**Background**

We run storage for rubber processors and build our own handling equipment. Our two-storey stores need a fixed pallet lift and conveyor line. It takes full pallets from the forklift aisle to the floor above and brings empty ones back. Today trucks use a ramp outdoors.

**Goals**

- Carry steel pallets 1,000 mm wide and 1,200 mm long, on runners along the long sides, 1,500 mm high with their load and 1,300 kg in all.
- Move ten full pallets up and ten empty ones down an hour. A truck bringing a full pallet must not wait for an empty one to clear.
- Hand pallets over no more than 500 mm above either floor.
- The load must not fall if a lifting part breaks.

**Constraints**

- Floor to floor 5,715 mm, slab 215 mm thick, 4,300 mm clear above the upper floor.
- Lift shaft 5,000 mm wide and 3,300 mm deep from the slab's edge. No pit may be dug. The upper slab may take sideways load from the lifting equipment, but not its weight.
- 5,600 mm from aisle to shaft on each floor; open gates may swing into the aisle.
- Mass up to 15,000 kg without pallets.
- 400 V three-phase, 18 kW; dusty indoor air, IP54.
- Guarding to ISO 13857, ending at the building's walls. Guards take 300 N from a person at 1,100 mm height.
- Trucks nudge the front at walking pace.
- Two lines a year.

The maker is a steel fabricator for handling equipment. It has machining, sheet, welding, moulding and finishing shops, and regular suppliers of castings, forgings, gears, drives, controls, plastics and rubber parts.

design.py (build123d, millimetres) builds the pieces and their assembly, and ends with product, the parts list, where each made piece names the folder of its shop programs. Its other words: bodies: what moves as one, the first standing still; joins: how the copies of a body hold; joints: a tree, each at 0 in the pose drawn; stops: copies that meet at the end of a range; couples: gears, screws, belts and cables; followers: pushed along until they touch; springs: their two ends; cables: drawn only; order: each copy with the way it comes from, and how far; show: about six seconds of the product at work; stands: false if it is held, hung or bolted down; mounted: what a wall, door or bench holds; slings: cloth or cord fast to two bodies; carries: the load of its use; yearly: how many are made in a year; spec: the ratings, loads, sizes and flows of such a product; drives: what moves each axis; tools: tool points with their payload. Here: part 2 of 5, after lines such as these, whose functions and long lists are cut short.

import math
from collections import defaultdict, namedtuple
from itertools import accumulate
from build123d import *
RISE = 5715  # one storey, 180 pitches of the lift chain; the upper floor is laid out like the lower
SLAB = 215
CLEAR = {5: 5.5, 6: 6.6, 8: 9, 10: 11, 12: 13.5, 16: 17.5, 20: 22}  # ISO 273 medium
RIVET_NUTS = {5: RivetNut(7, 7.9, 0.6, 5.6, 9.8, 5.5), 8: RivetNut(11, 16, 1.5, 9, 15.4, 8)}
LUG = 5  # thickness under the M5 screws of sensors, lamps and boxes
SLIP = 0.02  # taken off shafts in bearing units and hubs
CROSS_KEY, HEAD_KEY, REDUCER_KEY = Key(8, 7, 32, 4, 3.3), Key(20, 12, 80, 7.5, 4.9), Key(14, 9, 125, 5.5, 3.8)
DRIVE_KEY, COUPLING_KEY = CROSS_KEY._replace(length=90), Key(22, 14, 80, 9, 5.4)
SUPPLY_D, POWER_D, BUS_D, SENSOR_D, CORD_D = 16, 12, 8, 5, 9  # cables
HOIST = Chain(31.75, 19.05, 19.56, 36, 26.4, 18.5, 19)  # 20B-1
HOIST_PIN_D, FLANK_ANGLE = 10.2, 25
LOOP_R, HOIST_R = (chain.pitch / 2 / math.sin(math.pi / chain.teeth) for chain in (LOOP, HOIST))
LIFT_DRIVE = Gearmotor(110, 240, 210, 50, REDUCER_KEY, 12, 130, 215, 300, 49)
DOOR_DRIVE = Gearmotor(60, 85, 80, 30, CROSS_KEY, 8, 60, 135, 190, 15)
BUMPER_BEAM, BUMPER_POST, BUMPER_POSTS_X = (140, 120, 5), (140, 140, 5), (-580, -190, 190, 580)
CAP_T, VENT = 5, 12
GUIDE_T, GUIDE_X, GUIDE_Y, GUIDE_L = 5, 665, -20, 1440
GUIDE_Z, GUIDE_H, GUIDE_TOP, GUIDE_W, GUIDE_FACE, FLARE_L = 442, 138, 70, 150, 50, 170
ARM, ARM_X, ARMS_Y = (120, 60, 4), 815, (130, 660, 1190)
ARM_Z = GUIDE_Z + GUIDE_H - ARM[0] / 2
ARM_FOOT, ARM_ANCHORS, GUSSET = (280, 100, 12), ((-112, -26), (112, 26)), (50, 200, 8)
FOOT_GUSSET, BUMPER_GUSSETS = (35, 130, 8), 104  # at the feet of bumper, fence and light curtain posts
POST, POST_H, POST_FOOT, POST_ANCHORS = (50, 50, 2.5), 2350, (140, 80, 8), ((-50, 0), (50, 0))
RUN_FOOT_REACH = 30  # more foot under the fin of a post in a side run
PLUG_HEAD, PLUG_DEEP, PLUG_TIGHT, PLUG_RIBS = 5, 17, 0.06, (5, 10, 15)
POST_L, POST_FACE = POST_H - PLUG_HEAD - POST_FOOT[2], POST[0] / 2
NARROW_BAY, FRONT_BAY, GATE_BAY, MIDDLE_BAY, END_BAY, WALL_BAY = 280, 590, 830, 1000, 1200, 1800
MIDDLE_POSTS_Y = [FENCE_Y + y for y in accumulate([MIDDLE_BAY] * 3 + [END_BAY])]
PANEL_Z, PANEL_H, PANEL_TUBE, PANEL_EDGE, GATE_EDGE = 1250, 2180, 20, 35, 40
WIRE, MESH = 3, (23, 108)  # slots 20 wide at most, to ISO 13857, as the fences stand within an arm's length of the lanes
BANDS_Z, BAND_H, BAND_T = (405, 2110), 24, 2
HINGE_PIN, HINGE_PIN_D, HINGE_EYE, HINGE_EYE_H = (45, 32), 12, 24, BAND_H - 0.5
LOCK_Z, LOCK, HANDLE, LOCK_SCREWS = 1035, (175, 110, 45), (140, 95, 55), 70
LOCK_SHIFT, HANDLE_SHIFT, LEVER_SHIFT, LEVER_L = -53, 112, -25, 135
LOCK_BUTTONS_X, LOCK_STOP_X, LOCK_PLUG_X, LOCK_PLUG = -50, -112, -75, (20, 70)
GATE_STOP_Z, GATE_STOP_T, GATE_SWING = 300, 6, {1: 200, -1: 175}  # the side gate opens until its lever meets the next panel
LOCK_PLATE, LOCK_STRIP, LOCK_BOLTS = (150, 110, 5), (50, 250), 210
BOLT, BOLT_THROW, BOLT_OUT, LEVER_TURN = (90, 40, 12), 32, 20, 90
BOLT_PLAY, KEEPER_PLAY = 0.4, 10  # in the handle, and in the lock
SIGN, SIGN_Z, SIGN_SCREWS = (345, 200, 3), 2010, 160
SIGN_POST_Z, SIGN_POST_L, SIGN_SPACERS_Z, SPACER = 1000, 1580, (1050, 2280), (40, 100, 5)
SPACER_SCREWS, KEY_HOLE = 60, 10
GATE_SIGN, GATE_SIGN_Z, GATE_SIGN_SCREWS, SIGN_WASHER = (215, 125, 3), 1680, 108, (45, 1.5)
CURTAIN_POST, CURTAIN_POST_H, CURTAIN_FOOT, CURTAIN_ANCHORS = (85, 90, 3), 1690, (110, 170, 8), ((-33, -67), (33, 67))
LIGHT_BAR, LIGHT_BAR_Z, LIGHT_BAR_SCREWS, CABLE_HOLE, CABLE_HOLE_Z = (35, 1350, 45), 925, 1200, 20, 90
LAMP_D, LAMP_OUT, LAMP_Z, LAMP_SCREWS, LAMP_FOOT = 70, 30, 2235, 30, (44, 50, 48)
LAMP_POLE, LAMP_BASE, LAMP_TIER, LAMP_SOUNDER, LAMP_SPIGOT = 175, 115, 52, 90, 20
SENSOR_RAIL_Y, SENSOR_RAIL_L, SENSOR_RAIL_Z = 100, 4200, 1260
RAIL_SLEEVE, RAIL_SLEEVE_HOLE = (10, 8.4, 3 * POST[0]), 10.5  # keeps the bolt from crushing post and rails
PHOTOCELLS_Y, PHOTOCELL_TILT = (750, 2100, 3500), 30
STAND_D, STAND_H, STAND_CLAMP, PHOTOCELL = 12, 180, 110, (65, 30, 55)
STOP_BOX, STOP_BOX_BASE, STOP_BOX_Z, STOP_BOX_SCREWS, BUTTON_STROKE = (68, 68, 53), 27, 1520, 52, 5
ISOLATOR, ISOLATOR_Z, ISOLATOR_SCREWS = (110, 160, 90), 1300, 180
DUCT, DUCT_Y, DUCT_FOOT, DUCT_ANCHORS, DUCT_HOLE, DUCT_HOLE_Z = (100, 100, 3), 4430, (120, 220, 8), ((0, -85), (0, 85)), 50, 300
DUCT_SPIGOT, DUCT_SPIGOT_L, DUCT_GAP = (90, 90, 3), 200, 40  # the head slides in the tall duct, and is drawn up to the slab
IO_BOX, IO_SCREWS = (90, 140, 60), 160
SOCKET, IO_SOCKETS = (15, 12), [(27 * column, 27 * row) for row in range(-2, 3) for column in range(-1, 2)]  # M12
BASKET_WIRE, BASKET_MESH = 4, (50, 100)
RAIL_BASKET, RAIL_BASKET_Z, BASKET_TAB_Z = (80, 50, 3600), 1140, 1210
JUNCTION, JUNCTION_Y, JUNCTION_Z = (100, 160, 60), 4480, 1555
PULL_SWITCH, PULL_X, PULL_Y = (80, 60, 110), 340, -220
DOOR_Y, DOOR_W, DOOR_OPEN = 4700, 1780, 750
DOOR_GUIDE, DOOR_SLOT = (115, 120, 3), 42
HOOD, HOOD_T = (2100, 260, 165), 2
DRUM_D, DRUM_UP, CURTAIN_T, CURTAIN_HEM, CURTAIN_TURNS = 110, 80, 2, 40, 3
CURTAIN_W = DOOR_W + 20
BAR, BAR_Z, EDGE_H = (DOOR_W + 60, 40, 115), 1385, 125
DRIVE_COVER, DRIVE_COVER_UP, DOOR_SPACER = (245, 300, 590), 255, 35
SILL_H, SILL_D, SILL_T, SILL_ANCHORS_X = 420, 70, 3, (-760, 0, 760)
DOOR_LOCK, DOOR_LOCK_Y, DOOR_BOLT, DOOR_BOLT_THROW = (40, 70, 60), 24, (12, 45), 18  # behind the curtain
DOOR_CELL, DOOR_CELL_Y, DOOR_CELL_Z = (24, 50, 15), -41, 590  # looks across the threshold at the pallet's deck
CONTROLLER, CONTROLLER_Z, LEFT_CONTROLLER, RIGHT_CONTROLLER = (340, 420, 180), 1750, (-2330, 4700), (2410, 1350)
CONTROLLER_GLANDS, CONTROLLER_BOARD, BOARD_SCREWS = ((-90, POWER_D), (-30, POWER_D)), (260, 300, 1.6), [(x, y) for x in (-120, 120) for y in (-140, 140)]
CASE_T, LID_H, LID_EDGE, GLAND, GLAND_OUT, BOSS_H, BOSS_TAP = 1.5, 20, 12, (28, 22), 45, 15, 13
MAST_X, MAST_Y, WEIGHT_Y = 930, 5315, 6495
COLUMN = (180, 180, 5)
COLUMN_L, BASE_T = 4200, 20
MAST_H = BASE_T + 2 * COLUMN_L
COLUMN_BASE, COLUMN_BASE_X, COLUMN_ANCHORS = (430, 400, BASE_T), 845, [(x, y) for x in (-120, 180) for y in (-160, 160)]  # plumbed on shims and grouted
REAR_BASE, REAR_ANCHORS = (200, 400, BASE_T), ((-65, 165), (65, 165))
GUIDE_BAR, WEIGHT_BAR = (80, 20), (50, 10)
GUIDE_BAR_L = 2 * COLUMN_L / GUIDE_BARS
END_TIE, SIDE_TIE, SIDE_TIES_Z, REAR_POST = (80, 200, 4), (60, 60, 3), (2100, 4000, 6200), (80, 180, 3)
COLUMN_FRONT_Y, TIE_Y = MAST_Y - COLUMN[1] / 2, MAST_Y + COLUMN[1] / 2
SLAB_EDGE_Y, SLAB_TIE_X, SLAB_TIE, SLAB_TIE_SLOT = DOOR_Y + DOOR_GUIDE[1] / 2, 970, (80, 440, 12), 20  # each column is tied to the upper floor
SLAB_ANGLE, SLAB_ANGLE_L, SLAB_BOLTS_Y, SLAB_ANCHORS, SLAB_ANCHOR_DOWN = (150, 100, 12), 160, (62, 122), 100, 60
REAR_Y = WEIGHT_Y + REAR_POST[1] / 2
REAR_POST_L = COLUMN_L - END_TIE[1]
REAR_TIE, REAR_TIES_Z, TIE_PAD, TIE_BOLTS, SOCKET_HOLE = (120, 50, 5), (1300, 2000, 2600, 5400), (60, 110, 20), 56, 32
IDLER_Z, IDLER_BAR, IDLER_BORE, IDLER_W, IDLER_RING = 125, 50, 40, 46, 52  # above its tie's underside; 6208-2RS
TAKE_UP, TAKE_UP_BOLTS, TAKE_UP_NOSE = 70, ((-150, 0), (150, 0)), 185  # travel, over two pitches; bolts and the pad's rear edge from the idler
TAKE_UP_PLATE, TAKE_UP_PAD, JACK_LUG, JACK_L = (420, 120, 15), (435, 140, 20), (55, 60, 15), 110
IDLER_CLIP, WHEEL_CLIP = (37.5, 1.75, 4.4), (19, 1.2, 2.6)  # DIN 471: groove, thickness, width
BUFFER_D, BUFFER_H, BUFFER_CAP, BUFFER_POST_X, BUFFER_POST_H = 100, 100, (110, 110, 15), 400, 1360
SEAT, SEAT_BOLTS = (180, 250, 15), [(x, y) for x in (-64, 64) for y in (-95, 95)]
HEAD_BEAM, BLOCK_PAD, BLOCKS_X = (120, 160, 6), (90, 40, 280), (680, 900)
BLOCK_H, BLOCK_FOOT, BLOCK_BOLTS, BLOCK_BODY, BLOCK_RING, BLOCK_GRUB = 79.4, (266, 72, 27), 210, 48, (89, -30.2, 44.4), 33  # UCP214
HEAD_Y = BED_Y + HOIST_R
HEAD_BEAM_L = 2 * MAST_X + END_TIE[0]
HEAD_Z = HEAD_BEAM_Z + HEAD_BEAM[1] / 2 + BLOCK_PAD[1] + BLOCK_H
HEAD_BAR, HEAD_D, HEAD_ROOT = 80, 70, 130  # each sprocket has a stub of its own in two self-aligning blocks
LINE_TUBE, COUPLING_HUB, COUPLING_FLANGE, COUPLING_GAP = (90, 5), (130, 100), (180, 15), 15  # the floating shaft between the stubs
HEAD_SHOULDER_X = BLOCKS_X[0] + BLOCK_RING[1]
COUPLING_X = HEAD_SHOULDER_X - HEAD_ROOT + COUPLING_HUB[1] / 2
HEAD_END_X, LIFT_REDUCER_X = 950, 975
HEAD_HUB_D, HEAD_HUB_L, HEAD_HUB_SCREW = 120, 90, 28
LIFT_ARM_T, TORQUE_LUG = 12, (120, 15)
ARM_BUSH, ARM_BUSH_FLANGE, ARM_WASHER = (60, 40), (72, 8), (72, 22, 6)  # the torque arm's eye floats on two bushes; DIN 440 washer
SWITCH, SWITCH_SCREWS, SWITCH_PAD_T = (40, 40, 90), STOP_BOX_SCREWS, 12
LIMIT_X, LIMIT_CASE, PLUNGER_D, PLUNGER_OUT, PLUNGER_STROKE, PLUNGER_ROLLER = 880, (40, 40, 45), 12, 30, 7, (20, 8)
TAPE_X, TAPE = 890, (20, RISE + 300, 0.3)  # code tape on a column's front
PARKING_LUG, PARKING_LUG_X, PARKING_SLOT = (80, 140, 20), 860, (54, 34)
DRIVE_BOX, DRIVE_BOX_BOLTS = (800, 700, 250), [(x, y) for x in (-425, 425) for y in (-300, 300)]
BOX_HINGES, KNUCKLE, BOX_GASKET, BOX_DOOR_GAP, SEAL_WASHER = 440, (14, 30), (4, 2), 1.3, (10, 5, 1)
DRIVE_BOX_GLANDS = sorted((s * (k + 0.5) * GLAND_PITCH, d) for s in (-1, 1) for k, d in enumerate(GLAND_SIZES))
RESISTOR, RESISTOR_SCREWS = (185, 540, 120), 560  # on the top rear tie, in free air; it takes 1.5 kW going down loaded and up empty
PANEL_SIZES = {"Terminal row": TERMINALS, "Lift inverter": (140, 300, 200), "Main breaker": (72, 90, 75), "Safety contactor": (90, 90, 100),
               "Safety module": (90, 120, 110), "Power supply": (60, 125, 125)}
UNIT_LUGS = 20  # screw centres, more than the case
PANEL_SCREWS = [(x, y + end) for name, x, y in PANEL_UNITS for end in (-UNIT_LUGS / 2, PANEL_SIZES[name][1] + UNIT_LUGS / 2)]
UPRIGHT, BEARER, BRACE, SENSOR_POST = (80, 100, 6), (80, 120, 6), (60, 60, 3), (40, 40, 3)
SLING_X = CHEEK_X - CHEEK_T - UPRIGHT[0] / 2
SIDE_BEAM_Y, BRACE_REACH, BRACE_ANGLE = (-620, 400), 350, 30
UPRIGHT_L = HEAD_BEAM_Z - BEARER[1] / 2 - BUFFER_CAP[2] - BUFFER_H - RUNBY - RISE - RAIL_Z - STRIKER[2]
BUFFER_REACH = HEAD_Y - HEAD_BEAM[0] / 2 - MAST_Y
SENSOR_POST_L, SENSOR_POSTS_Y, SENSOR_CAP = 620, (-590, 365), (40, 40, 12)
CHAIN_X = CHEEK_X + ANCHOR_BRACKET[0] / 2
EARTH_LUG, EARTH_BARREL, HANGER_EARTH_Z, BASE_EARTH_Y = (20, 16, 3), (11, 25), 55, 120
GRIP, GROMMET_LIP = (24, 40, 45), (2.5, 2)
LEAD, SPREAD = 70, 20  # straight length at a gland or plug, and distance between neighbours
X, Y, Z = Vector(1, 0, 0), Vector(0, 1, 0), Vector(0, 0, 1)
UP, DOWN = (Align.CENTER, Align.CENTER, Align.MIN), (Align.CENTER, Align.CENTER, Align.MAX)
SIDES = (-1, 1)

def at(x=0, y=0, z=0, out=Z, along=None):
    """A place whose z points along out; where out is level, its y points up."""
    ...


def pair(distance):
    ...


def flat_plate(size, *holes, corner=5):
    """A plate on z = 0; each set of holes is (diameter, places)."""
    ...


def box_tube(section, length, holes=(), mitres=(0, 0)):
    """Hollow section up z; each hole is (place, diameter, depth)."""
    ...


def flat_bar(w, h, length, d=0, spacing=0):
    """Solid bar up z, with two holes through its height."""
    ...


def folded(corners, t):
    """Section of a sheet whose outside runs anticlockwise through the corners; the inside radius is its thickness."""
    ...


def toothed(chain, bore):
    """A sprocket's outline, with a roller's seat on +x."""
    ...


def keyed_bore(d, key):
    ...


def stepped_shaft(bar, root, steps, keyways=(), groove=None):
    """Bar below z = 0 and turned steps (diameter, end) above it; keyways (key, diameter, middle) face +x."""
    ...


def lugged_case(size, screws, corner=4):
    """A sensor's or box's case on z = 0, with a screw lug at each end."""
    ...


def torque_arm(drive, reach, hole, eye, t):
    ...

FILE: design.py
def make_bumper_cap():
    return flat_plate((*BUMPER_BEAM[:2], CAP_T), corner=2 * BUMPER_BEAM[2])


GUIDE_CORNERS = [(0, 0), (0, GUIDE_H), (-GUIDE_TOP, GUIDE_H), (-GUIDE_W, GUIDE_FACE), (-GUIDE_W, 0)]


def make_side_guide():
    """Guide along y, about its middle, with its outer wall on x = 0; its sloping face is cut back to flare both ends."""
    ridge, eave = Vector(-GUIDE_TOP, 0, GUIDE_H), Vector(-GUIDE_W, 0, GUIDE_FACE)
    slope, pitch = (eave - ridge).normalized(), math.atan2(GUIDE_H - GUIDE_FACE, GUIDE_W - GUIDE_TOP)
    start, end = 2 * GUIDE_T * math.tan(pitch / 2), (eave - ridge).length - 2 * GUIDE_T * math.tan(math.pi / 4 - pitch / 2)
    with BuildPart() as guide:
        with BuildSketch(Plane.XZ):
            add(folded(GUIDE_CORNERS, GUIDE_T))
        extrude(amount=GUIDE_L / 2, both=True)
        with BuildSketch(Plane(ridge, x_dir=slope, z_dir=slope.cross(Y))):
            with Locations((0, -GUIDE_L / 2)):
                Polygon((start, 0), (2 * end, 0), (2 * end, FLARE_L), (end, FLARE_L), align=None)
            mirror(about=Plane.XZ)
        extrude(amount=GUIDE_FACE, both=True, mode=Mode.SUBTRACT)
    return guide.part


def make_guide_nose():
    """Closes a flared end: a face across the guide, and a wing whose top follows the slope."""
    wing = Vector(GUIDE_TOP - GUIDE_W, FLARE_L)
    turn = math.atan2(FLARE_L, GUIDE_W - GUIDE_TOP)
    knee = Vector(-GUIDE_TOP - GUIDE_T - 1.2 + GUIDE_T / math.tan(turn) - 2.5, -GUIDE_T)
    start, reach = 2 * GUIDE_T * math.tan(turn / 2), wing.length - 15
    with BuildPart() as nose:
        extrude(folded([knee + wing.normalized() * reach, knee, (0, -GUIDE_T)], GUIDE_T), GUIDE_H)
        with BuildSketch(Plane(knee, x_dir=wing, z_dir=wing.cross(Z))):
            Polygon((start, GUIDE_H), (reach, GUIDE_FACE + 12), (reach, GUIDE_H), align=None)
        extrude(amount=2 * GUIDE_T, both=True, mode=Mode.SUBTRACT)
    return nose.part


def make_left_guide_nose():
    return mirror(make_guide_nose(), Plane.YZ)


def make_guide_post():
    return box_tube(ARM, ARM_Z - ARM_FOOT[2], mitres=(0, 45))


def make_guide_arm():
    return box_tube(ARM, ARM_X - GUIDE_X, mitres=(0, 45))


def make_guide_foot():
    return flat_plate(ARM_FOOT, (CLEAR[16], ARM_ANCHORS), (VENT, [(0, 0)]))


def make_gusset(size=GUSSET):
    w, h, t = size
    with BuildPart() as gusset:
        with BuildSketch():
            Polygon((0, 0), (w, 0), (w, t), (t, h), (0, h), align=None)
        extrude(amount=t / 2, both=True)
    return gusset.part


def make_foot_gusset():
    return make_gusset(FOOT_GUSSET)


# ======== Guarding

def wall_holes(face, z, spacing=0, section=POST, foot=POST_FOOT[2], d=RIVET_NUTS[5].hole):
    """Holes one above the other in one wall of an upright tube, about the height z."""
    spot = face * (section[0] / 2)
    return [(at(spot.X, spot.Y, z - foot + offset, face), d, section[2]) for offset in {-spacing / 2, spacing / 2}]


def through(face, z):
    return [(at(face.X * POST_FACE, face.Y * POST_FACE, z, face), RAIL_SLEEVE_HOLE, POST[0])]


def rail_holes():
    return through(X, SENSOR_RAIL_Z - POST_FOOT[2]) + wall_holes(X, BASKET_TAB_Z) + wall_holes(-X, BASKET_TAB_Z)


def make_fence_post():
    return box_tube(POST, POST_L)


def make_lamp_post():
    return box_tube(POST, POST_L, wall_holes(-Y, LAMP_Z, LAMP_SCREWS))


def make_lock_post():
    return box_tube(POST, POST_L, wall_holes(-Y, LAMP_Z, LAMP_SCREWS) + wall_holes(-Y, LOCK_Z, LOCK_SCREWS))


def make_side_lock_post():
    return box_tube(POST, POST_L, wall_holes(-X, LOCK_Z, LOCK_SCREWS))


def make_isolator_post():
    return box_tube(POST, POST_L, wall_holes(-X, ISOLATOR_Z, ISOLATOR_SCREWS))


def make_sign_spacer():
    return flat_plate(SPACER, (CLEAR[5], pair(SPACER_SCREWS)))


def make_middle_post():
    return box_tube(POST, POST_L, [hole for z in SIGN_SPACERS_Z for hole in wall_holes(-Y, z, SPACER_SCREWS)])


def make_rail_post():
    return box_tube(POST, POST_L, rail_holes())


def make_stop_post():
    return box_tube(POST, POST_L, rail_holes() + wall_holes(X, STOP_BOX_Z, STOP_BOX_SCREWS) + wall_holes(-X, STOP_BOX_Z, STOP_BOX_SCREWS))


def make_sign_post():
    fixings = [hole for z in SIGN_SPACERS_Z for face, d in ((-Y, KEY_HOLE), (Y, CLEAR[5])) for hole in wall_holes(face, z, SPACER_SCREWS, foot=SIGN_POST_Z, d=d)]
    return box_tube(POST, SIGN_POST_L, fixings + wall_holes(-Y, SIGN_Z, SIGN_SCREWS, foot=SIGN_POST_Z))


def make_sensor_rail():
    return box_tube(POST, SENSOR_RAIL_L, [hole for y in MIDDLE_POSTS_Y for hole in through(X, y - SENSOR_RAIL_Y)]
                    + [hole for y in PHOTOCELLS_Y for hole in through(Y, y - SENSOR_RAIL_Y)])


def make_post_foot():
    return flat_plate(POST_FOOT, (CLEAR[10], POST_ANCHORS), (VENT, [(0, 0)]))


def make_run_foot():
    """About its own middle; the post stands toward -y of it."""
    length, width, t = POST_FOOT
    y = -RUN_FOOT_REACH / 2
    return flat_plate((length, width + RUN_FOOT_REACH, t), (CLEAR[10], [(x, y) for x, _ in POST_ANCHORS]), (VENT, [(0, y)]))


def make_post_plug():
    """Its barbed ribs are drawn as the tube squeezes them."""
    w, _, wall = POST
    with BuildPart() as plug:
        with BuildSketch():
            RectangleRounded(w, w, 2 * wall)
        extrude(amount=PLUG_HEAD)
        Box(w - 4 * wall, w - 4 * wall, PLUG_DEEP, align=DOWN)
        with BuildSketch(*[Plane.XY.offset(-z) for z in PLUG_RIBS]):
            RectangleRounded(w - 2 * wall + PLUG_TIGHT, w - 2 * wall + PLUG_TIGHT, wall)
        extrude(amount=1.5)
        Box(w - 6 * wall, w - 6 * wall, PLUG_DEEP, align=DOWN, mode=Mode.SUBTRACT)
    return plug.part


def make_panel(bay, edge=PANEL_EDGE):
    """Welded mesh in a tube frame with a middle rail, about its own centre; tubes and wires are drawn as square bars."""
    inner, field = bay - 2 * edge - 2 * PANEL_TUBE, (PANEL_H - 3 * PANEL_TUBE) / 2
    with BuildPart() as panel:
        with BuildSketch(Plane.XZ):
            Rectangle(bay - 2 * edge, PANEL_H)
            with GridLocations(0, field + PANEL_TUBE, 1, 2):
                Rectangle(inner, field, mode=Mode.SUBTRACT)
        extrude(amount=PANEL_TUBE / 2, both=True)
        with BuildSketch(Plane.XZ):
            with GridLocations(MESH[0], 0, math.ceil((inner + WIRE) / MESH[0]) - 1, 1):
                Rectangle(WIRE, PANEL_H)
        extrude(amount=WIRE)
        with BuildSketch(Plane.XZ.offset(WIRE + 0.1)):
            with GridLocations(0, field + PANEL_TUBE, 1, 2):
                with GridLocations(0, MESH[1], 1, round(field / MESH[1]) - 1):
                    Rectangle(inner, WIRE)
        extrude(amount=WIRE - 0.1)
    return panel.part


def make_gate():
    with BuildPart() as gate:
        add(make_panel(GATE_BAY, GATE_EDGE))
        with Locations(*[at(GATE_EDGE + (PANEL_TUBE - GATE_BAY) / 2, 0, LOCK_Z - PANEL_Z + y, Y) for _, y in pair(LOCK_BOLTS)]):
            Hole(CLEAR[8] / 2)
    return gate.part


def post_band():
    w, _, wall = POST
    with BuildPart() as band:
        with BuildSketch():
            RectangleRounded(w + 2 * BAND_T, w + 2 * BAND_T, wall + BAND_T)
            RectangleRounded(w, w, wall, mode=Mode.SUBTRACT)
        extrude(amount=BAND_H / 2, both=True)
    return band.part


def make_panel_clamp():
    """Band round a post, with a fork that grips a panel's frame; the bolt that draws it tight is left off."""
    with BuildPart() as clamp:
        add(post_band())
        with BuildSketch():
            with Locations((POST_FACE + BAND_T, 0)):
                Rectangle(PANEL_EDGE + PANEL_TUBE - POST_FACE - 2 * BAND_T, PANEL_TUBE + 2 * BAND_T, align=(Align.MIN, Align.CENTER))
            with Locations((PANEL_EDGE + PANEL_TUBE / 2, 0)):
                Rectangle(PANEL_TUBE, PANEL_TUBE, mode=Mode.SUBTRACT)
        extrude(amount=BAND_H / 2, both=True)
    return clamp.part


def make_hinge_pin():
    """Slid along the post to set the gate's height; the clamping bolts of both halves are left off."""
    face = POST_FACE + BAND_T
    with BuildPart() as leaf:
        add(post_band())
        with BuildSketch():
            Polygon((face, 0), (face + 5, 0), (face + 5, HINGE_PIN[1] - HINGE_EYE / 2), HINGE_PIN, (HINGE_PIN[0], HINGE_PIN[1] + 8), (face, HINGE_PIN[1] + 8), align=None)
            with Locations(HINGE_PIN):
                Circle(HINGE_EYE / 2)
        extrude(amount=-BAND_H / 2)
        with Locations(HINGE_PIN):
            Cylinder(HINGE_PIN_D / 2 - 0.05, BAND_H, align=UP)
        with Locations((*HINGE_PIN, BAND_H)):
            Cylinder(HINGE_EYE / 3, 3, align=UP)
    return leaf.part


def make_left_hinge_pin():
    return mirror(make_hinge_pin(), Plane.XZ)


def make_gate_stop():
    """Band round the lock post, with a padded tab that the shut gate's frame lies against; its clamping bolt is left off."""
    with BuildPart() as stop:
        add(post_band())
        with Locations((POST_FACE, PANEL_TUBE / 2)):
            Box(GATE_EDGE + PANEL_TUBE - POST_FACE, GATE_STOP_T, BAND_H, align=(Align.MIN, Align.MIN, Align.CENTER))
    return stop.part


def make_hinge_eye():
    with BuildPart() as leaf:
        with BuildSketch():
            with Locations((GATE_EDGE - 3, -PANEL_TUBE / 2 - 3)):
                Rectangle(PANEL_TUBE - 2, HINGE_PIN[1] + PANEL_TUBE / 2, align=Align.MIN)
            with Locations((GATE_EDGE + PANEL_TUBE / 2, 0)):
                Rectangle(PANEL_TUBE, PANEL_TUBE, mode=Mode.SUBTRACT)
            with Locations(HINGE_PIN):
                Circle(HINGE_EYE / 2)
                Circle(HINGE_PIN_D / 2, mode=Mode.SUBTRACT)
        extrude(amount=HINGE_EYE_H)
    return leaf.part


def make_lock_plate():
    """About the handle's middle; its strip is bolted to the gate's frame."""
    frame = GATE_EDGE + PANEL_TUBE / 2 - HANDLE_SHIFT
    with BuildPart() as plate:
        with BuildSketch() as outline:
            Rectangle(*LOCK_PLATE[:2])
            with Locations(((LOCK_STRIP[0] - LOCK_PLATE[0]) / 2, 0)):
                Rectangle(*LOCK_STRIP)
            fillet(outline.vertices(), 5)
            with Locations(*[(frame, y) for _, y in pair(LOCK_BOLTS)]):
                Circle(CLEAR[8] / 2, mode=Mode.SUBTRACT)
            with Locations(*pair(LOCK_SCREWS)):
                Circle(2.5, mode=Mode.SUBTRACT)
        extrude(amount=LOCK_PLATE[2])
    return plate.part


def lock_case(size, shift, pocket, play):
    """Half of the guard lock, with sunk screws on x = 0 and the bolt's way about the point pocket."""
    with BuildPart() as case:
        with BuildSketch():
            with Locations((shift, 0)):
                RectangleRounded(size[0], size[1], 12)
        extrude(amount=size[2])
        chamfer(case.edges().group_by(Axis.Z)[-1], 4)
        with Locations(*[(x, y, size[2]) for x, y in pair(LOCK_SCREWS)]):
            CounterBoreHole(CLEAR[5] / 2, 6, size[2] - LUG)
        with Locations(pocket):
            Box(BOLT[0] + BOLT_THROW, BOLT[1] + play, BOLT[2] + play, mode=Mode.SUBTRACT)
    return case.part


BOLT_X = LOCK_SHIFT + LOCK[0] / 2 + BOLT[0] / 2 - BOLT_THROW + 6  # the thrown bolt's middle, from the lock post
BOLT_UP = POST_FACE + RIVET_NUTS[5].head_h + BOLT_OUT - PANEL_TUBE / 2 - LOCK_PLATE[2]
SPINDLE_IN = HANDLE[2] - BOLT_UP - BOLT[2] / 2 - 0.1  # the lever's pinion reaches the bolt


def make_guard_lock(hand=1):
    """The left-hand one is fitted turned over, so its plug is on the other edge."""
    with BuildPart() as lock:
        add(lock_case(LOCK, LOCK_SHIFT, (BOLT_X + BOLT_THROW / 2 - KEEPER_PLAY / 2, 0, BOLT_OUT), KEEPER_PLAY))
        with Locations(*[(LOCK_BUTTONS_X, y, LOCK[2]) for _, y in pair(34)]):
            Cylinder(11, 6, align=UP)  # request and reset buttons
        with Locations((LOCK_STOP_X, 0, LOCK[2])):
            Hole(11, 25)
        with Locations(at(LOCK_PLUG_X, -hand * LOCK[1] / 2, BOLT_OUT, Y * -hand)):
            Cylinder(LOCK_PLUG[0] / 2, LOCK_PLUG[1], align=UP)
    return lock.part


def make_lock_handle():
    with BuildPart() as handle:
        add(lock_case(HANDLE, 0, (BOLT_X + BOLT_THROW / 2 - HANDLE_SHIFT, 0, BOLT_UP), BOLT_PLAY))
        with Locations((LEVER_SHIFT, 0, HANDLE[2])):
            Hole(10.05, SPINDLE_IN)
    return handle.part


def make_lock_lever():
    with BuildPart() as lever:
        with Locations((0, 0, -SPINDLE_IN)):
            Cylinder(10, SPINDLE_IN + 48, align=UP)
        with Locations(at(0, 0, 36, X)):
            Cylinder(9, LEVER_L, align=UP)
    return lever.part


def make_lock_bolt():
    with BuildPart() as bolt:
        Box(*BOLT)
        chamfer(bolt.edges().filter_by(Axis.Z).group_by(Axis.X)[0], 5)
    return bolt.part


def make_load_sign():
    return flat_plate(SIGN, (CLEAR[5], pair(SIGN_SCREWS)), corner=20)


def make_gate_sign():
    return flat_plate(GATE_SIGN, (CLEAR[5], pair(GATE_SIGN_SCREWS)), corner=12)


def make_curtain_post():
    """Channel that shields a light curtain; it opens toward -x."""
    w, d, t = CURTAIN_POST
    with BuildPart() as post:
        extrude(folded([(-w / 2, -d / 2), (w / 2, -d / 2), (w / 2, d / 2), (-w / 2, d / 2)], t), CURTAIN_POST_H)
        with Locations(*[at(w / 2, 0, LIGHT_BAR_Z - CURTAIN_FOOT[2] + y, X) for _, y in pair(LIGHT_BAR_SCREWS)]):
            Hole(CLEAR[5] / 2, t)
        with Locations(at(w / 2, 0, CABLE_HOLE_Z - CURTAIN_FOOT[2], X)):
            Hole(CABLE_HOLE / 2, t)
    return post.part


def make_curtain_cap():
    return flat_plate(CURTAIN_POST, corner=2 * CURTAIN_POST[2])


def make_curtain_foot():
    return flat_plate(CURTAIN_FOOT, (CLEAR[10], CURTAIN_ANCHORS))


def make_light_bar():
    with BuildPart() as bar:
        add(flat_plate(LIGHT_BAR, corner=4))
        with Locations(*pair(LIGHT_BAR_SCREWS)):
            Hole(2.5, BOSS_TAP)
    return bar.part


def make_lamp_pole():
    """Wall bracket on z = 0 with the stack light's pole along y."""
    with BuildPart() as pole:
        add(flat_plate((LAMP_FOOT[0], 2.5 * LAMP_SCREWS, LUG), (CLEAR[5], pair(LAMP_SCREWS))))
        with Locations((0, LAMP_SCREWS)):
            Box(*LAMP_FOOT, align=(Align.CENTER, Align.MIN, Align.MIN))
        with Locations(at(0, LAMP_SCREWS, LAMP_OUT, Y)):
            Cylinder(12.5, LAMP_POLE - LAMP_SCREWS, align=UP)
            Cylinder(10, LAMP_POLE - LAMP_SCREWS + LAMP_SPIGOT, align=UP)
    return pole.part


def make_lamp_module(height, spigot=LAMP_SPIGOT):
    with BuildPart() as module:
        Cylinder(LAMP_D / 2, height, align=UP)
        chamfer(module.edges().filter_by(GeomType.CIRCLE), 2)
        Cylinder(10, height + spigot, align=UP)
        Hole(10, LAMP_SPIGOT + 2)
    return module.part


def make_photocell_stand():
    with BuildPart() as stand:
        Cylinder(STAND_D / 2, STAND_H, align=UP)
        with BuildSketch():
            RegularPolygon(12, 6, major_radius=False)
        extrude(amount=8)
        Cylinder(4, POST[1] + 12, align=DOWN)
    return stand.part


def make_photocell():
    """Sensor in its hood, on a clamp round the stand; it looks down along +x."""
    with BuildPart() as cell:
        with Locations((5, 0)):
            Box(36, 24, 24)
        with Locations(Pos(45, 0, 0) * Rot(0, PHOTOCELL_TILT, 0)):
            Box(*PHOTOCELL)
            with Locations((PHOTOCELL[0] / 2, 0)):
                Box(16, PHOTOCELL[1] - 4, PHOTOCELL[2] - 4, mode=Mode.SUBTRACT)
        Hole(STAND_D / 2)
    return cell.part


def make_stop_box():
    with BuildPart() as base:
        add(flat_plate((*STOP_BOX[:2], STOP_BOX_BASE), (CLEAR[5], pair(STOP_BOX_SCREWS))))
        with Locations((0, 0, LUG)):
            Box(STOP_BOX[0] - 6, STOP_BOX[1] - 6, STOP_BOX_BASE, align=UP, mode=Mode.SUBTRACT)
    return base.part


def make_stop_lid():
    return flat_plate((*STOP_BOX[:2], STOP_BOX[2] - STOP_BOX_BASE), (22, [(0, 0)]), (10, pair(STOP_BOX_SCREWS)))


def make_stop_button():
    with BuildPart() as button:
        with BuildSketch(Plane.XZ) as half:
            Polygon((0, -20), (11, -20), (11, 0), (15, 0), (15, 20), (20, 20), (20, 39), (0, 39), align=None)
            fillet(half.vertices().group_by(Axis.Y)[-1].sort_by(Axis.X)[-1], 8)
        revolve(axis=Axis.Z)
    return button.part


def make_isolator():
    with BuildPart() as box:
        add(lugged_case(ISOLATOR, ISOLATOR_SCREWS))
        with Locations((0, 0, ISOLATOR[2])):
            Cylinder(33, 12, align=UP)
            Box(14, 60, 35, align=UP)
        with Locations(at(0, 18, ISOLATOR[2] + 24, X)):
            Hole(4.5)  # for a padlock
    return box.part


def io_box_holes():
    return [hole for s in SIDES for hole in wall_holes(X * s, RAIL_BASKET_Z, IO_SCREWS, DUCT, DUCT_FOOT[2])]


def make_tall_duct():
    """From the floor to its head under the slab; the supply cable comes down inside it."""
    outlet = at(0, DUCT[1] / 2, DUCT_HOLE_Z - DUCT_FOOT[2], Y), DUCT_HOLE, DUCT[2]
    return box_tube(DUCT, RISE - SLAB - 2 * DUCT_FOOT[2] - DUCT_GAP, io_box_holes() + [outlet])


def make_duct_spigot():
    return box_tube(DUCT_SPIGOT, DUCT_SPIGOT_L)


def make_short_duct():
    return box_tube(DUCT, POST_H - DUCT_FOOT[2], io_box_holes())


def make_duct_foot():
    return flat_plate(DUCT_FOOT, (CLEAR[10], DUCT_ANCHORS), (DUCT_HOLE, [(0, 0)]))


def make_carriage_box():
    return lugged_case(IO_BOX, IO_SCREWS)


def make_io_box():
    with BuildPart() as box:
        add(lugged_case(IO_BOX, IO_SCREWS))
        with Locations(*[(x, y, IO_BOX[2]) for x, y in IO_SOCKETS]):
            Cylinder(SOCKET[0] / 2, SOCKET[1], align=UP)
    return box.part


def make_basket(size):
    """Wire cable tray along z, with its floor on y = 0."""
    w, h, length = size
    count = round(w / BASKET_MESH[0])
    with BuildPart() as basket:
        with BuildSketch(*[Plane.XY.offset(z) for z in range(0, length + 1, BASKET_MESH[1])]):
            Rectangle(w, h, align=(Align.CENTER, Align.MIN))
            with Locations((0, BASKET_WIRE)):
                Rectangle(w - 2 * BASKET_WIRE, h, align=(Align.CENTER, Align.MIN), mode=Mode.SUBTRACT)
        extrude(amount=BASKET_WIRE)
        with BuildSketch():
            floor = [((k - (count - 1) / 2) * BASKET_MESH[0], BASKET_WIRE / 2) for k in range(count)]
            with Locations(*floor, *[(s * (w - BASKET_WIRE) / 2, y - BASKET_WIRE / 2) for s in SIDES for y in (h / 2, h)]):
                Rectangle(BASKET_WIRE, BASKET_WIRE)
        extrude(amount=length)
    return basket.part


def make_rail_basket():
    """The tray under a sensor rail, about its middle, with a hanger on its -x side for each of three posts."""
    w, h, length = RAIL_BASKET
    with BuildPart() as basket:
        with Locations((0, 0, -length / 2)):
            add(make_basket(RAIL_BASKET))
        with BuildSketch(Plane(at(-w / 2, BASKET_TAB_Z - RAIL_BASKET_Z, 0, X))):
            with GridLocations(0, MIDDLE_BAY, 1, 3):
                with Locations((-6, 0)):
                    Rectangle(36, 30)
                Circle(CLEAR[5] / 2, mode=Mode.SUBTRACT)
        extrude(amount=LUG)
    return basket.part


def make_junction_box():
    w, h, d = JUNCTION
    with BuildPart() as box:
        add(flat_plate(JUNCTION, corner=8))
        chamfer(box.edges().group_by(Axis.Z)[-1], 2)
        with Locations((0, 0, d)):
            with GridLocations(w - 2 * LID_EDGE, h - 2 * LID_EDGE, 2, 2):
                Hole(4, 3)  # lid screws
    return box.part


def make_pull_switch():
    with BuildPart() as switch:
        Box(*PULL_SWITCH, align=DOWN)
        fillet(switch.edges().filter_by(Axis.Z), 8)
        Cylinder(8, PULL_SWITCH[2] + 30, align=DOWN)
    return switch.part


# ======== Doors

def make_sill():
    with BuildPart() as sill:
        with BuildSketch(Plane.YZ):
            add(folded([(SILL_D / 2, SILL_H), (-SILL_D / 2, SILL_H), (-SILL_D / 2, 0), (SILL_D / 2, 0)], SILL_T))
        extrude(amount=DOOR_W / 2 - 2, both=True)
        with Locations(*[(x, 0, SILL_T) for x in SILL_ANCHORS_X]):
            Hole(CLEAR[12] / 2, SILL_T)
    return sill.part


def make_door_guide(height):
    """Side frame, slotted toward -x for the curtain and its bottom bar."""
    w, d, t = DOOR_GUIDE
    with BuildPart() as guide:
        with BuildSketch():
            RectangleRounded(w, d, 2 * t)
            RectangleRounded(w - 2 * t, d - 2 * t, t, mode=Mode.SUBTRACT)
            with Locations((-w / 2, 0)):
                Rectangle((BAR[0] - DOOR_W) / 2 + 1 + t, DOOR_SLOT + 2 * t, align=(Align.MIN, Align.CENTER))
                Rectangle(BAR[0] - DOOR_W + 2, DOOR_SLOT, mode=Mode.SUBTRACT)
        extrude(amount=height)
    return guide.part


DRUM_BACK = (DRUM_D + CURTAIN_T) / 2  # the drum's axis, ahead of the curtain


def make_door_hood():
    """Open toward the wall, and below only where the bottom bar passes; the origin is in the curtain's plane, on the guides' tops."""
    w, d, h = HOOD
    back = (Align.CENTER, Align.MAX, Align.MIN)
    with BuildPart() as hood:
        with Locations((0, DOOR_GUIDE[1] / 2)):
            Box(w, d, h, align=back)
            fillet(hood.edges().filter_by(Axis.X).group_by(Axis.Y)[0], 4)
        with Locations((0, DOOR_GUIDE[1] / 2, HOOD_T)):
            Box(w - 8 * HOOD_T, d - HOOD_T, h - 2 * HOOD_T, align=back, mode=Mode.SUBTRACT)
        Box(BAR[0] + 2, DOOR_GUIDE[1], HOOD_T, align=UP, mode=Mode.SUBTRACT)
        with Locations((w / 2, DOOR_GUIDE[1] / 2, DRUM_UP)):
            Box(8 * HOOD_T, DOOR_GUIDE[1] - 20, DOOR_DRIVE.motor_d + 5, mode=Mode.SUBTRACT)  # room for a motor that points to the wall
        with Locations(at(0, -DRUM_BACK, DRUM_UP, X)):
            Hole(DOOR_DRIVE.bore / 2 + 0.05)
    return hood.part


def make_door_drum(stub=0):
    """Winding tube along z; stub lengthens the journal at -z for a drive outside the hood."""
    with BuildPart() as drum:
        Cylinder(DRUM_D / 2, BAR[0])
        with Locations(*[(0, 0, s * (CURTAIN_W + LUG + 0.4) / 2) for s in SIDES]):
            Cylinder(DRUM_D / 2 + 15, LUG)  # cheeks
        Cylinder(DOOR_DRIVE.bore / 2, HOOD[0] / 2, align=UP)
        Cylinder(DOOR_DRIVE.bore / 2, HOOD[0] / 2 + stub, align=DOWN)
    return drum.part


def make_door_curtain(height, bar_z=BAR_Z):
    """The length that hangs from the drum to the bottom bar."""
    with BuildPart() as curtain:
        Box(CURTAIN_W, CURTAIN_T, height + DRUM_UP - bar_z - BAR[2] + CURTAIN_HEM, align=UP)
    return curtain.part


def make_curtain_roll():
    """The curtain's turns that lie on the drum; they leave it at +x, downward."""
    with BuildPart() as roll:
        with BuildSketch():
            Circle(DRUM_D / 2 + CURTAIN_TURNS * CURTAIN_T)
            Circle(DRUM_D / 2, mode=Mode.SUBTRACT)
            with Locations((DRUM_D / 2 - CURTAIN_T, 0)):
                Rectangle(2 * CURTAIN_T, DRUM_D, align=(Align.MIN, Align.MAX), mode=Mode.SUBTRACT)
        extrude(amount=CURTAIN_W / 2, both=True)
    return roll.part


def make_bottom_bar():
    with BuildPart() as bar:
        with BuildSketch(Plane.YZ):
            with Locations((0, BAR[2] / 2)):
                RectangleRounded(BAR[1], BAR[2], 4)
                Rectangle(BAR[1] - 6, BAR[2] - 6, mode=Mode.SUBTRACT)
            with Locations((0, BAR[2])):
                Rectangle(CURTAIN_T + 6, CURTAIN_HEM + 3, align=(Align.CENTER, Align.MAX))
                Rectangle(0.8 * CURTAIN_T, CURTAIN_HEM, align=(Align.CENTER, Align.MAX), mode=Mode.SUBTRACT)  # jaws that grip the hem
        extrude(amount=BAR[0] / 2, both=True)
    return bar.part


def make_sensing_edge():
    with BuildPart() as edge:
        with BuildSketch(Plane.YZ) as section:
            Polygon((-16, 0), (-10, -EDGE_H), (10, -EDGE_H), (16, 0), align=None)
            fillet(section.vertices().group_by(Axis.Y)[0], 8)
        extrude(amount=DOOR_W / 2 - 5, both=True)
    return edge.part


def make_door_lock():
    """Solenoid interlock; its sprung bolt comes out of the face z = 0, over the shut bottom bar, whose coded tag it reads."""
    with BuildPart() as case:
        Box(*DOOR_LOCK, align=UP)
        fillet(case.edges().filter_by(Axis.Z), 3)
        Hole(DOOR_BOLT[0] / 2 + 0.05, DOOR_BOLT[1])
    return case.part


def make_door_bolt():
    with BuildPart() as bolt:
        Cylinder(DOOR_BOLT[0] / 2, DOOR_BOLT[1], align=UP)
        chamfer(bolt.edges().sort_by(Axis.Z)[0], 1.5)
    return bolt.part


def make_door_photocell():
    with BuildPart() as cell:
        add(flat_plate(DOOR_CELL, corner=3))
        with Locations(*[(x, y, DOOR_CELL[2]) for x, y in pair(18)]):
            Hole(7, 1)  # lenses
    return cell.part


def make_drive_cover():
    """Hood over the door's gearmotor, open toward the wall and below; the drum's axis is x."""
    w, d, h = DRIVE_COVER
    corner = (Align.MAX, Align.MAX, Align.MAX)
    with BuildPart() as cover:
        with Locations((0, DRUM_BACK + DOOR_GUIDE[1] / 2, DRIVE_COVER_UP - DRUM_UP)):
            Box(w, d, h, align=corner)
            fillet(cover.edges().filter_by(Axis.Z).group_by(Axis.Y)[0], 5)
            with Locations((-HOOD_T, 0, -HOOD_T)):
                Box(w - 2 * HOOD_T, d - HOOD_T, h, align=corner, mode=Mode.SUBTRACT)
        with Locations(at(out=-X)):
            Cylinder(DOOR_DRIVE.half - 10, HOOD_T + DOOR_SPACER, align=UP)
            Hole(DOOR_DRIVE.bore, HOOD_T + DOOR_SPACER)
    return cover.part


def lid_screws(size):
    """The drive box's door is hinged at -x, and has all its screws at +x."""
    x = size[0] / 2 - LID_EDGE
    return [(x, k * BOX_HINGES / 2) for k in (-1, 0, 1)] if size == DRIVE_BOX else [(s * x, 0) for s in SIDES]


def make_enclosure(size, glands, bosses, bolts=()):
    """Steel box on z = 0, open at the front, with tapped bosses on its floor and cable glands in its lower wall."""
    w, h, d = size
    with BuildPart() as box:
        with BuildSketch():
            RectangleRounded(w, h, 4)
        extrude(amount=d)
        with BuildSketch(Plane.XY.offset(CASE_T)):
            RectangleRounded(w - 2 * CASE_T, h - 2 * CASE_T, 2.5)
        extrude(amount=d, mode=Mode.SUBTRACT)
        with Locations(*[(x, y, d) for x, y in lid_screws(size)]):
            Box(2 * LID_EDGE, 2 * LID_EDGE, LUG, align=DOWN)
        with Locations(*[(x, y, d + LID_H - CASE_T) for x, y in lid_screws(size)]):
            Cylinder(7, LID_H, align=DOWN)
            Hole(2.5, BOSS_TAP)
        with Locations(*[(x, y, BOSS_H) for x, y in bosses]):
            Cylinder(7, BOSS_H, align=DOWN)
            Hole(2.5, BOSS_TAP)
        for x, cable_d in glands:
            with Locations(at(x, -h / 2, GLAND_OUT, -Y)):
                Cylinder(GLAND[0] / 2, GLAND[1], align=UP)
                Hole(cable_d / 2, GLAND[1])
        for x, y in bolts:
            with Locations((x, y)):
                Box(2 * abs(x) - w, 40, LUG, align=UP)
                Hole(CLEAR[8] / 2)
    return box.part


def make_enclosure_door(size):
    with BuildPart() as door:
        add(flat_plate((*size[:2], LID_H), (CLEAR[5], lid_screws(size)), corner=4))
        Box(size[0] - 2 * CASE_T, size[1] - 2 * CASE_T, LID_H - CASE_T, align=UP, mode=Mode.SUBTRACT)
    return door.part


def make_controller_door():
    with BuildPart() as door:
        add(make_enclosure_door(CONTROLLER))
        with Locations((-100, -115, LID_H)):
            Box(64, 64, 10, align=UP)  # isolator
            Box(14, 56, 32, align=UP)
        with Locations((90, -75, LID_H)):
            with GridLocations(0, 70, 1, 3):
                Cylinder(14, 10, align=UP)  # up, stop, down
    return door.part

def make_controller_board():
    """The door's inverter and logic board, with terminals, heat sink and capacitors."""
    w, h, _ = CONTROLLER_BOARD
    with BuildPart() as board:
        add(flat_plate(CONTROLLER_BOARD, (CLEAR[5], BOARD_SCREWS)))
        with Locations((0, 10 - h / 2)):
            Box(w - 50, 20, GLAND_OUT, align=UP)
        with Locations((-50, 70)):
            with GridLocations(10, 0, 9, 1):
                Box(3, 100, 60, align=UP)
        with Locations((70, 50), (70, 100)):
            Cylinder(18, 50, align=UP)
    return board.part


# ======== Masts

def make_column():
    return box_tube(COLUMN, COLUMN_L)


def make_switch_pad():
    return flat_plate((SWITCH[0], SWITCH_SCREWS + 40, SWITCH_PAD_T), (5, pair(SWITCH_SCREWS)))


def make_column_base():
    return flat_plate(COLUMN_BASE, (CLEAR[20], COLUMN_ANCHORS), (12, [(SLING_X - COLUMN_BASE_X, 0)]), (BASE_T, [(MAST_X - COLUMN_BASE_X, 0)]))


def make_column_cap():
    return flat_plate((*COLUMN[:2], SEAT[2]), corner=2 * COLUMN[2])


def make_rear_base():
    return flat_plate(REAR_BASE, (CLEAR[20], REAR_ANCHORS), (8, [(0, BASE_EARTH_Y)]))


def make_guide_bar():
    return flat_bar(*GUIDE_BAR, GUIDE_BAR_L)


def make_weight_bar():
    return flat_bar(*WEIGHT_BAR, REAR_POST_L)


def make_rear_post():
    return box_tube(REAR_POST, REAR_POST_L)


def end_tie(idler_y):
    return box_tube(END_TIE, REAR_Y - TIE_Y, [(at(END_TIE[0] / 2, IDLER_Z - END_TIE[1] / 2, idler_y - TIE_Y, X), IDLER_BAR, END_TIE[0])])


def make_foot_tie():
    return end_tie(HEAD_Y)


def make_top_tie():
    return end_tie(WEIGHT_Y - HOIST_R)


def make_side_tie():
    return box_tube(SIDE_TIE, REAR_Y - REAR_POST[1] - TIE_Y)


def make_slab_tie():
    """About the slab's edge; its slots let the mast be plumbed first."""
    with BuildPart() as tie:
        with BuildSketch():
            with Locations((0, COLUMN_FRONT_Y - SLAB_EDGE_Y)):
                RectangleRounded(*SLAB_TIE[:2], 3, align=(Align.CENTER, Align.MAX))
            with Locations(*[(0, y) for y in SLAB_BOLTS_Y]):
                SlotCenterToCenter(SLAB_TIE_SLOT, CLEAR[16], rotation=90, mode=Mode.SUBTRACT)
        extrude(amount=SLAB_TIE[2])
    return tie.part


def make_slab_bracket():
    """Rolled angle along z, with its long leg on x; its root radius is left off."""
    w, h, t = SLAB_ANGLE
    with BuildPart() as bracket:
        with BuildSketch():
            Rectangle(w, t, align=Align.MIN)
            Rectangle(t, h, align=Align.MIN)
        extrude(amount=SLAB_ANGLE_L / 2, both=True)
        with Locations(*[at(x, 0, 0, -Y) for x in SLAB_BOLTS_Y], *[at(0, SLAB_ANCHOR_DOWN, z, -X) for _, z in pair(SLAB_ANCHORS)]):
            Hole(CLEAR[16] / 2, t)
    return bracket.part


def make_parking_lug():
    with BuildPart() as lug:
        with BuildSketch():
            RectangleRounded(*PARKING_LUG[:2], 5)
            SlotOverall(*PARKING_SLOT, rotation=90, mode=Mode.SUBTRACT)
        extrude(amount=PARKING_LUG[2] / 2, both=True)
    return lug.part


def make_tie_pad():
    return flat_plate(TIE_PAD, (12, pair(TIE_BOLTS)))


def make_rear_tie():
    length = 2 * MAST_X + REAR_POST[0]
    _, h, wall = REAR_TIE
    ends = [(at(x, a * h / 2, length / 2 + s * MAST_X, Y * a), d, wall) for s in SIDES for _, x in pair(TIE_BOLTS) for a, d in ((-1, CLEAR[12]), (1, SOCKET_HOLE))]
    nuts = [(x, 8) for x, _ in DRIVE_BOX_BOLTS[::2]] + [(x, 5) for _, x in pair(RESISTOR_SCREWS)]
    return box_tube(REAR_TIE, length, ends + [(at(0, h / 2, length / 2 + x, Y), RIVET_NUTS[d].hole, wall) for x, d in nuts])


def make_buffer_post():
    return box_tube(DUCT, BUFFER_POST_H - DUCT_FOOT[2])


def make_buffer_cap():
    return flat_plate(BUFFER_CAP, (12, [(0, 0)]))


def make_buffer(d=BUFFER_D, height=BUFFER_H, stud=BUFFER_CAP[2]):
    with BuildPart() as buffer:
        Cylinder(d / 2, height, align=UP)
        fillet(buffer.edges().sort_by(Axis.Z)[-1], d / 10)
        Cylinder(6, stud, align=DOWN)
    return buffer.part


IDLER_PIN = dict(bar=IDLER_BAR, root=MAST_X + END_TIE[0] / 2 + 10 - CHAIN_X - IDLER_W / 2, steps=[(IDLER_BORE - SLIP, IDLER_W + 8)], groove=(IDLER_CLIP, IDLER_W))


def make_idler_pin():
    return stepped_shaft(**IDLER_PIN)


TAKE_UP_X = MAST_X - END_TIE[0] / 2 - TAKE_UP_PAD[2]  # the face on which the take-up plate slides
TAKE_UP_PIN = dict(IDLER_PIN, root=TAKE_UP_X - 1 - CHAIN_X - IDLER_W / 2)


def make_take_up_pin():
    return stepped_shaft(**TAKE_UP_PIN)


def make_take_up_plate():
    """Carries the rear foot idler, about its pin; it slides on two bolts in line, one on either side, and so cannot turn."""
    with BuildPart() as plate:
        with BuildSketch():
            RectangleRounded(*TAKE_UP_PLATE[:2], 10)
            Circle(IDLER_BAR / 2 + 0.2, mode=Mode.SUBTRACT)
            with Locations(*TAKE_UP_BOLTS):
                SlotCenterToCenter(TAKE_UP, CLEAR[16], mode=Mode.SUBTRACT)
        extrude(amount=TAKE_UP_PLATE[2] / 2, both=True)
    return plate.part


def make_take_up_pad():
    with BuildPart() as pad:
        with BuildSketch():
            with Locations((TAKE_UP_NOSE, 0)):
                RectangleRounded(*TAKE_UP_PAD[:2], 10, align=(Align.MAX, Align.CENTER))
            with Locations(*TAKE_UP_BOLTS):
                Circle(8, mode=Mode.SUBTRACT)
        extrude(amount=TAKE_UP_PAD[2] / 2, both=True)
    return pad.part


def make_jack_lug():
    return flat_plate(JACK_LUG, (12, [(0, 0)]))


def make_idler():
    with BuildPart() as idler:
        extrude(toothed(HOIST, IDLER_RING), HOIST.tooth / 2, both=True)
        Cylinder(HEAD_HUB_D / 2 - 10, IDLER_W - 2)
        Hole(IDLER_RING / 2 + 0.05)
    return idler.part


def make_idler_bearing():
    with BuildPart() as rings:
        Cylinder(IDLER_RING / 2, IDLER_W)
        Hole(IDLER_BORE / 2)
    return rings.part


def make_seat_plate():
    return flat_plate(SEAT, (CLEAR[16], SEAT_BOLTS))


def make_head_beam():
    return box_tube(HEAD_BEAM, HEAD_BEAM_L)


def make_head_beam_cap():
    """MAG welded all round to the beam's end, which it keeps square against the chain's pull toward the counterweight."""
    return flat_plate((*HEAD_BEAM[:2], CAP_T), (VENT, [(0, 0)]), corner=2 * HEAD_BEAM[2])


def make_buffer_arm():
    return box_tube(BEARER, round(BUFFER_REACH + BUFFER_D / 2, -1))


def make_block_pad():
    return flat_bar(*BLOCK_PAD, 20, BLOCK_BOLTS)


def make_pillow_block():
    """Housing with the insert's outer ring and seals; the shaft lies on z, the foot below it."""
    length, width, foot = BLOCK_FOOT
    with BuildPart() as block:
        with BuildSketch():
            Circle(BLOCK_H - 3)
            Rectangle(2 * BLOCK_H - 6, BLOCK_H, align=(Align.CENTER, Align.MAX))
        extrude(amount=BLOCK_BODY / 2, both=True)
        with BuildSketch(Plane(at(0, -BLOCK_H, 0, Y))):
            RectangleRounded(length, width, 20)
            with GridLocations(BLOCK_BOLTS, 0, 2, 1):
                SlotOverall(28, CLEAR[20], mode=Mode.SUBTRACT)
        extrude(amount=foot)
        Hole(BLOCK_RING[0] / 2 + 0.05)
    return block.part


HEAD_STUB = dict(bar=HEAD_BAR, root=HEAD_ROOT, steps=[(HEAD_D - SLIP, HEAD_END_X - HEAD_SHOULDER_X)],
                 keyways=[(COUPLING_KEY, HEAD_BAR, COUPLING_X - HEAD_SHOULDER_X), (HEAD_KEY, HEAD_D, CHAIN_X - HEAD_SHOULDER_X)])
MOTOR_STUB = dict(bar=HEAD_BAR, root=HEAD_ROOT, steps=HEAD_STUB["steps"] + [(LIFT_DRIVE.bore - SLIP, LIFT_REDUCER_X + LIFT_DRIVE.width - HEAD_SHOULDER_X)],
                  keyways=HEAD_STUB["keyways"] + [(REDUCER_KEY, LIFT_DRIVE.bore, LIFT_REDUCER_X + LIFT_DRIVE.width / 2 - HEAD_SHOULDER_X)])


def make_head_stub():
    return stepped_shaft(**HEAD_STUB)


def make_motor_stub():
    return stepped_shaft(**MOTOR_STUB)


def make_line_shaft():
    """Tube with a disc coupling at each end, about its middle; disc packs and their bolts are drawn as plain rings."""
    (hub_d, hub_l), (flange_d, flange_t) = COUPLING_HUB, COUPLING_FLANGE
    end = COUPLING_X - hub_l / 2
    with BuildPart() as shaft:
        Cylinder(LINE_TUBE[0] / 2, end, align=UP)
        with Locations((0, 0, end)):
            Cylinder(hub_d / 2, hub_l, align=UP)
            Cylinder(flange_d / 2 - 10, COUPLING_GAP, align=DOWN)
        with Locations((0, 0, end), (0, 0, end - COUPLING_GAP - flange_t)):
            Cylinder(flange_d / 2, flange_t, align=UP)
        Hole(LINE_TUBE[0] / 2 - LINE_TUBE[1])
        with BuildSketch(Plane.XY.offset(end)):
            add(keyed_bore(HEAD_BAR, COUPLING_KEY))
        extrude(amount=hub_l, mode=Mode.SUBTRACT)
        with Locations(at(-hub_d / 2, 0, COUPLING_X, -X)):
            Hole(6, hub_d / 2)
        mirror(about=Plane.XY)
    return shaft.part


def make_head_sprocket():
    with BuildPart() as sprocket:
        extrude(toothed(HOIST, HEAD_D), HOIST.tooth / 2, both=True)
        Cylinder(HEAD_HUB_D / 2, HEAD_HUB_L)
        extrude(keyed_bore(HEAD_D, HEAD_KEY), HEAD_HUB_L, both=True, mode=Mode.SUBTRACT)
        with Locations(at(-HEAD_HUB_D / 2, 0, HEAD_HUB_SCREW, -X)):
            Hole(6, HEAD_HUB_D / 2)
    return sprocket.part


def make_lift_torque_arm():
    return torque_arm(LIFT_DRIVE, HEAD_Y - MAST_Y, ARM_BUSH[0] + 0.5, 50, LIFT_ARM_T)


def make_arm_bush():
    with BuildPart() as bush:
        Cylinder(ARM_BUSH_FLANGE[0] / 2, ARM_BUSH_FLANGE[1], align=UP)
        Cylinder(ARM_BUSH[0] / 2, LIFT_ARM_T / 2, align=DOWN)
        Hole(ARM_BUSH[1] / 2)
    return bush.part


def make_torque_lug():
    w, t = TORQUE_LUG
    height = HEAD_Z - MAST_H - SEAT[2]
    with BuildPart() as lug:
        with BuildSketch():
            Rectangle(w, height, align=(Align.CENTER, Align.MAX))
            Circle(w / 2)
            Circle(CLEAR[20] / 2, mode=Mode.SUBTRACT)
        extrude(amount=t)
    return lug.part


# The lift chain's wheels as (y, z), clockwise from the front foot idler.
HOIST_WHEELS = [Vector(HEAD_Y, BASE_T + IDLER_Z), Vector(HEAD_Y, HEAD_Z), Vector(WEIGHT_Y - HOIST_R, MAST_H - END_TIE[1] + IDLER_Z), Vector(WEIGHT_Y - HOIST_R, BASE_T + IDLER_Z)]


def hoist_pins():
    """The lift chain's pins as (y, z); one lies where the front run meets the head sprocket."""
    pins, wheels, step = [], HOIST_WHEELS, 360 / HOIST.teeth
    lead = (wheels[1] - wheels[0]).length / HOIST.pitch % 1  # pitches to the next pin
    first = lead
    for a, b, c in zip(wheels, wheels[1:] + wheels[:1], wheels[2:] + wheels[:2]):
        out, run = Z.cross(b - a).normalized() * HOIST_R, (b - a).length / HOIST.pitch
        wrap = (b - a).get_angle(c - b) / step
        if b is wheels[0]:  # the take-up sets the foot run's length
            run += (lead - run - wrap - first + 0.5) % 1 - 0.5
        pins += [a + out + (b - a) * ((lead + k) / run) for k in range(math.ceil(run - lead))]
        lead = round(lead - run, 6) % 1
        pins += [b + out.rotate(Axis.Z, -(lead + k) * step) for k in range(math.ceil(wrap - lead))]
        lead = (lead - wrap) % 1
    return pins


HOIST_PINS = hoist_pins()


def make_lift_chain():
    """Endless 20B-1 over the head sprocket and three idlers; each side's plates are drawn as one band, with every second roller and no pins."""
    with BuildSketch() as centres:
        Polygon(*HOIST_WHEELS[::-1], align=None)
    with BuildPart() as chain:
        with BuildSketch(Plane.XY.offset(-HOIST.outer / 2), Plane.XY.offset(HOIST.inner / 2)):
            offset(centres.sketch, HOIST_R + HOIST.plate / 2, mode=Mode.ADD)
            offset(centres.sketch, HOIST_R - HOIST.plate / 2, mode=Mode.SUBTRACT)
        extrude(amount=(HOIST.outer - HOIST.inner) / 2)
        with Locations(*HOIST_PINS[::2]):
            Cylinder(HOIST.roller / 2, HOIST.inner)
            Hole(HOIST_PIN_D / 2, HOIST.outer)
    return chain.part


def make_proximity_switch():
    return lugged_case(SWITCH, SWITCH_SCREWS)


def make_limit_switch():
    with BuildPart() as case:
        add(lugged_case(LIMIT_CASE, SWITCH_SCREWS))
        with Locations((0, 0, LIMIT_CASE[2])):
            Hole(PLUNGER_D / 2 + 0.05, PLUNGER_OUT - PLUNGER_ROLLER[0] / 2 + PLUNGER_STROKE)
    return case.part


def make_limit_plunger():
    """About the case's face; its roller is drawn in one with it."""
    d, width = PLUNGER_ROLLER
    with BuildPart() as plunger:
        Cylinder(PLUNGER_D / 2, 2 * PLUNGER_OUT - d)
        with Locations(at(0, 0, PLUNGER_OUT - d / 2, X)):
            Cylinder(d / 2, width)
    return plunger.part


def make_code_tape():
    return flat_plate(TAPE, corner=1)


def make_braking_resistor():
    """Its guard's perforations are left off."""
    return lugged_case(RESISTOR, RESISTOR_SCREWS)


KNUCKLE_X = -(DRIVE_BOX[0] + KNUCKLE[0]) / 2 - 1


def make_drive_box():
    d, length = KNUCKLE
    with BuildPart() as box:
        add(make_enclosure(DRIVE_BOX, DRIVE_BOX_GLANDS, PANEL_SCREWS, DRIVE_BOX_BOLTS))
        with Locations(*[at(KNUCKLE_X, y, DRIVE_BOX[2], Y, X) for _, y in pair(BOX_HINGES)]):
            Cylinder(d / 2, length, align=DOWN)
            Box(d / 2 + 2, d / 2 - 1, length, align=(Align.MIN, Align.MIN, Align.MAX))
            Cylinder(d / 4, length, align=UP)
    return box.part


def make_drive_box_door():
    d, length = KNUCKLE
    with BuildPart() as door:
        add(make_enclosure_door(DRIVE_BOX))
        split(bisect_by=Plane.XY.offset(BOX_DOOR_GAP), keep=Keep.TOP)
        with Locations(*[at(KNUCKLE_X, y, 0, Y, X) for _, y in pair(BOX_HINGES)]):
            Cylinder(d / 2, length, align=UP)
            with Locations((0, -BOX_GASKET[1])):
                Box(d / 2 + 2, 3, length, align=(Align.MIN, Align.MAX, Align.MIN))
            Hole(d / 4 + 0.05, length)
    return door.part


def make_box_gasket():
    """On the box's rim; the door squeezes it by a third."""
    (w, h, _), (width, t) = DRIVE_BOX, BOX_GASKET
    with BuildPart() as gasket:
        with BuildSketch():
            RectangleRounded(w, h, 4)
            Rectangle(w - 2 * width, h - 2 * width, mode=Mode.SUBTRACT)
        extrude(amount=t)
    return gasket.part


def make_cable_grip():
    """Clamp block that bears the travelling cable's weight; its two halves are drawn as one."""
    with BuildPart() as grip:
        add(lugged_case(GRIP, SWITCH_SCREWS))
        with Locations(at(0, 0, LEAD - SIDE_TIE[1] / 2 - SWITCH_PAD_T, X)):
            Hole(SUPPLY_D / 2)
    return grip.part


def make_panel_unit(name):
    size = PANEL_SIZES[name]
    return lugged_case(size, size[1] + UNIT_LUGS)


# ======== Carriage and counterweight

def make_bearer():
    return box_tube(BEARER, 2 * SLING_X - UPRIGHT[0])


def make_side_beam():
    return box_tube(BEARER, SIDE_BEAM_Y[1] - SIDE_BEAM_Y[0])


def make_upright():
    return box_tube(UPRIGHT, UPRIGHT_L)


BRACE_L, BRACE_MITRES = BRACE_REACH / math.sin(math.radians(BRACE_ANGLE)), (-BRACE_ANGLE, 90 - BRACE_ANGLE)


def make_brace():
    return box_tube(BRACE, BRACE_L, mitres=BRACE_MITRES)


def make_sensor_post():
    return box_tube(SENSOR_POST, SENSOR_POST_L, wall_holes(-X, SENSOR_POST_L / 2, IO_SCREWS, SENSOR_POST, 0))


def make_sensor_cap():
    return flat_plate(SENSOR_CAP, (8, [(0, 0)]), corner=2 * SENSOR_POST[2])
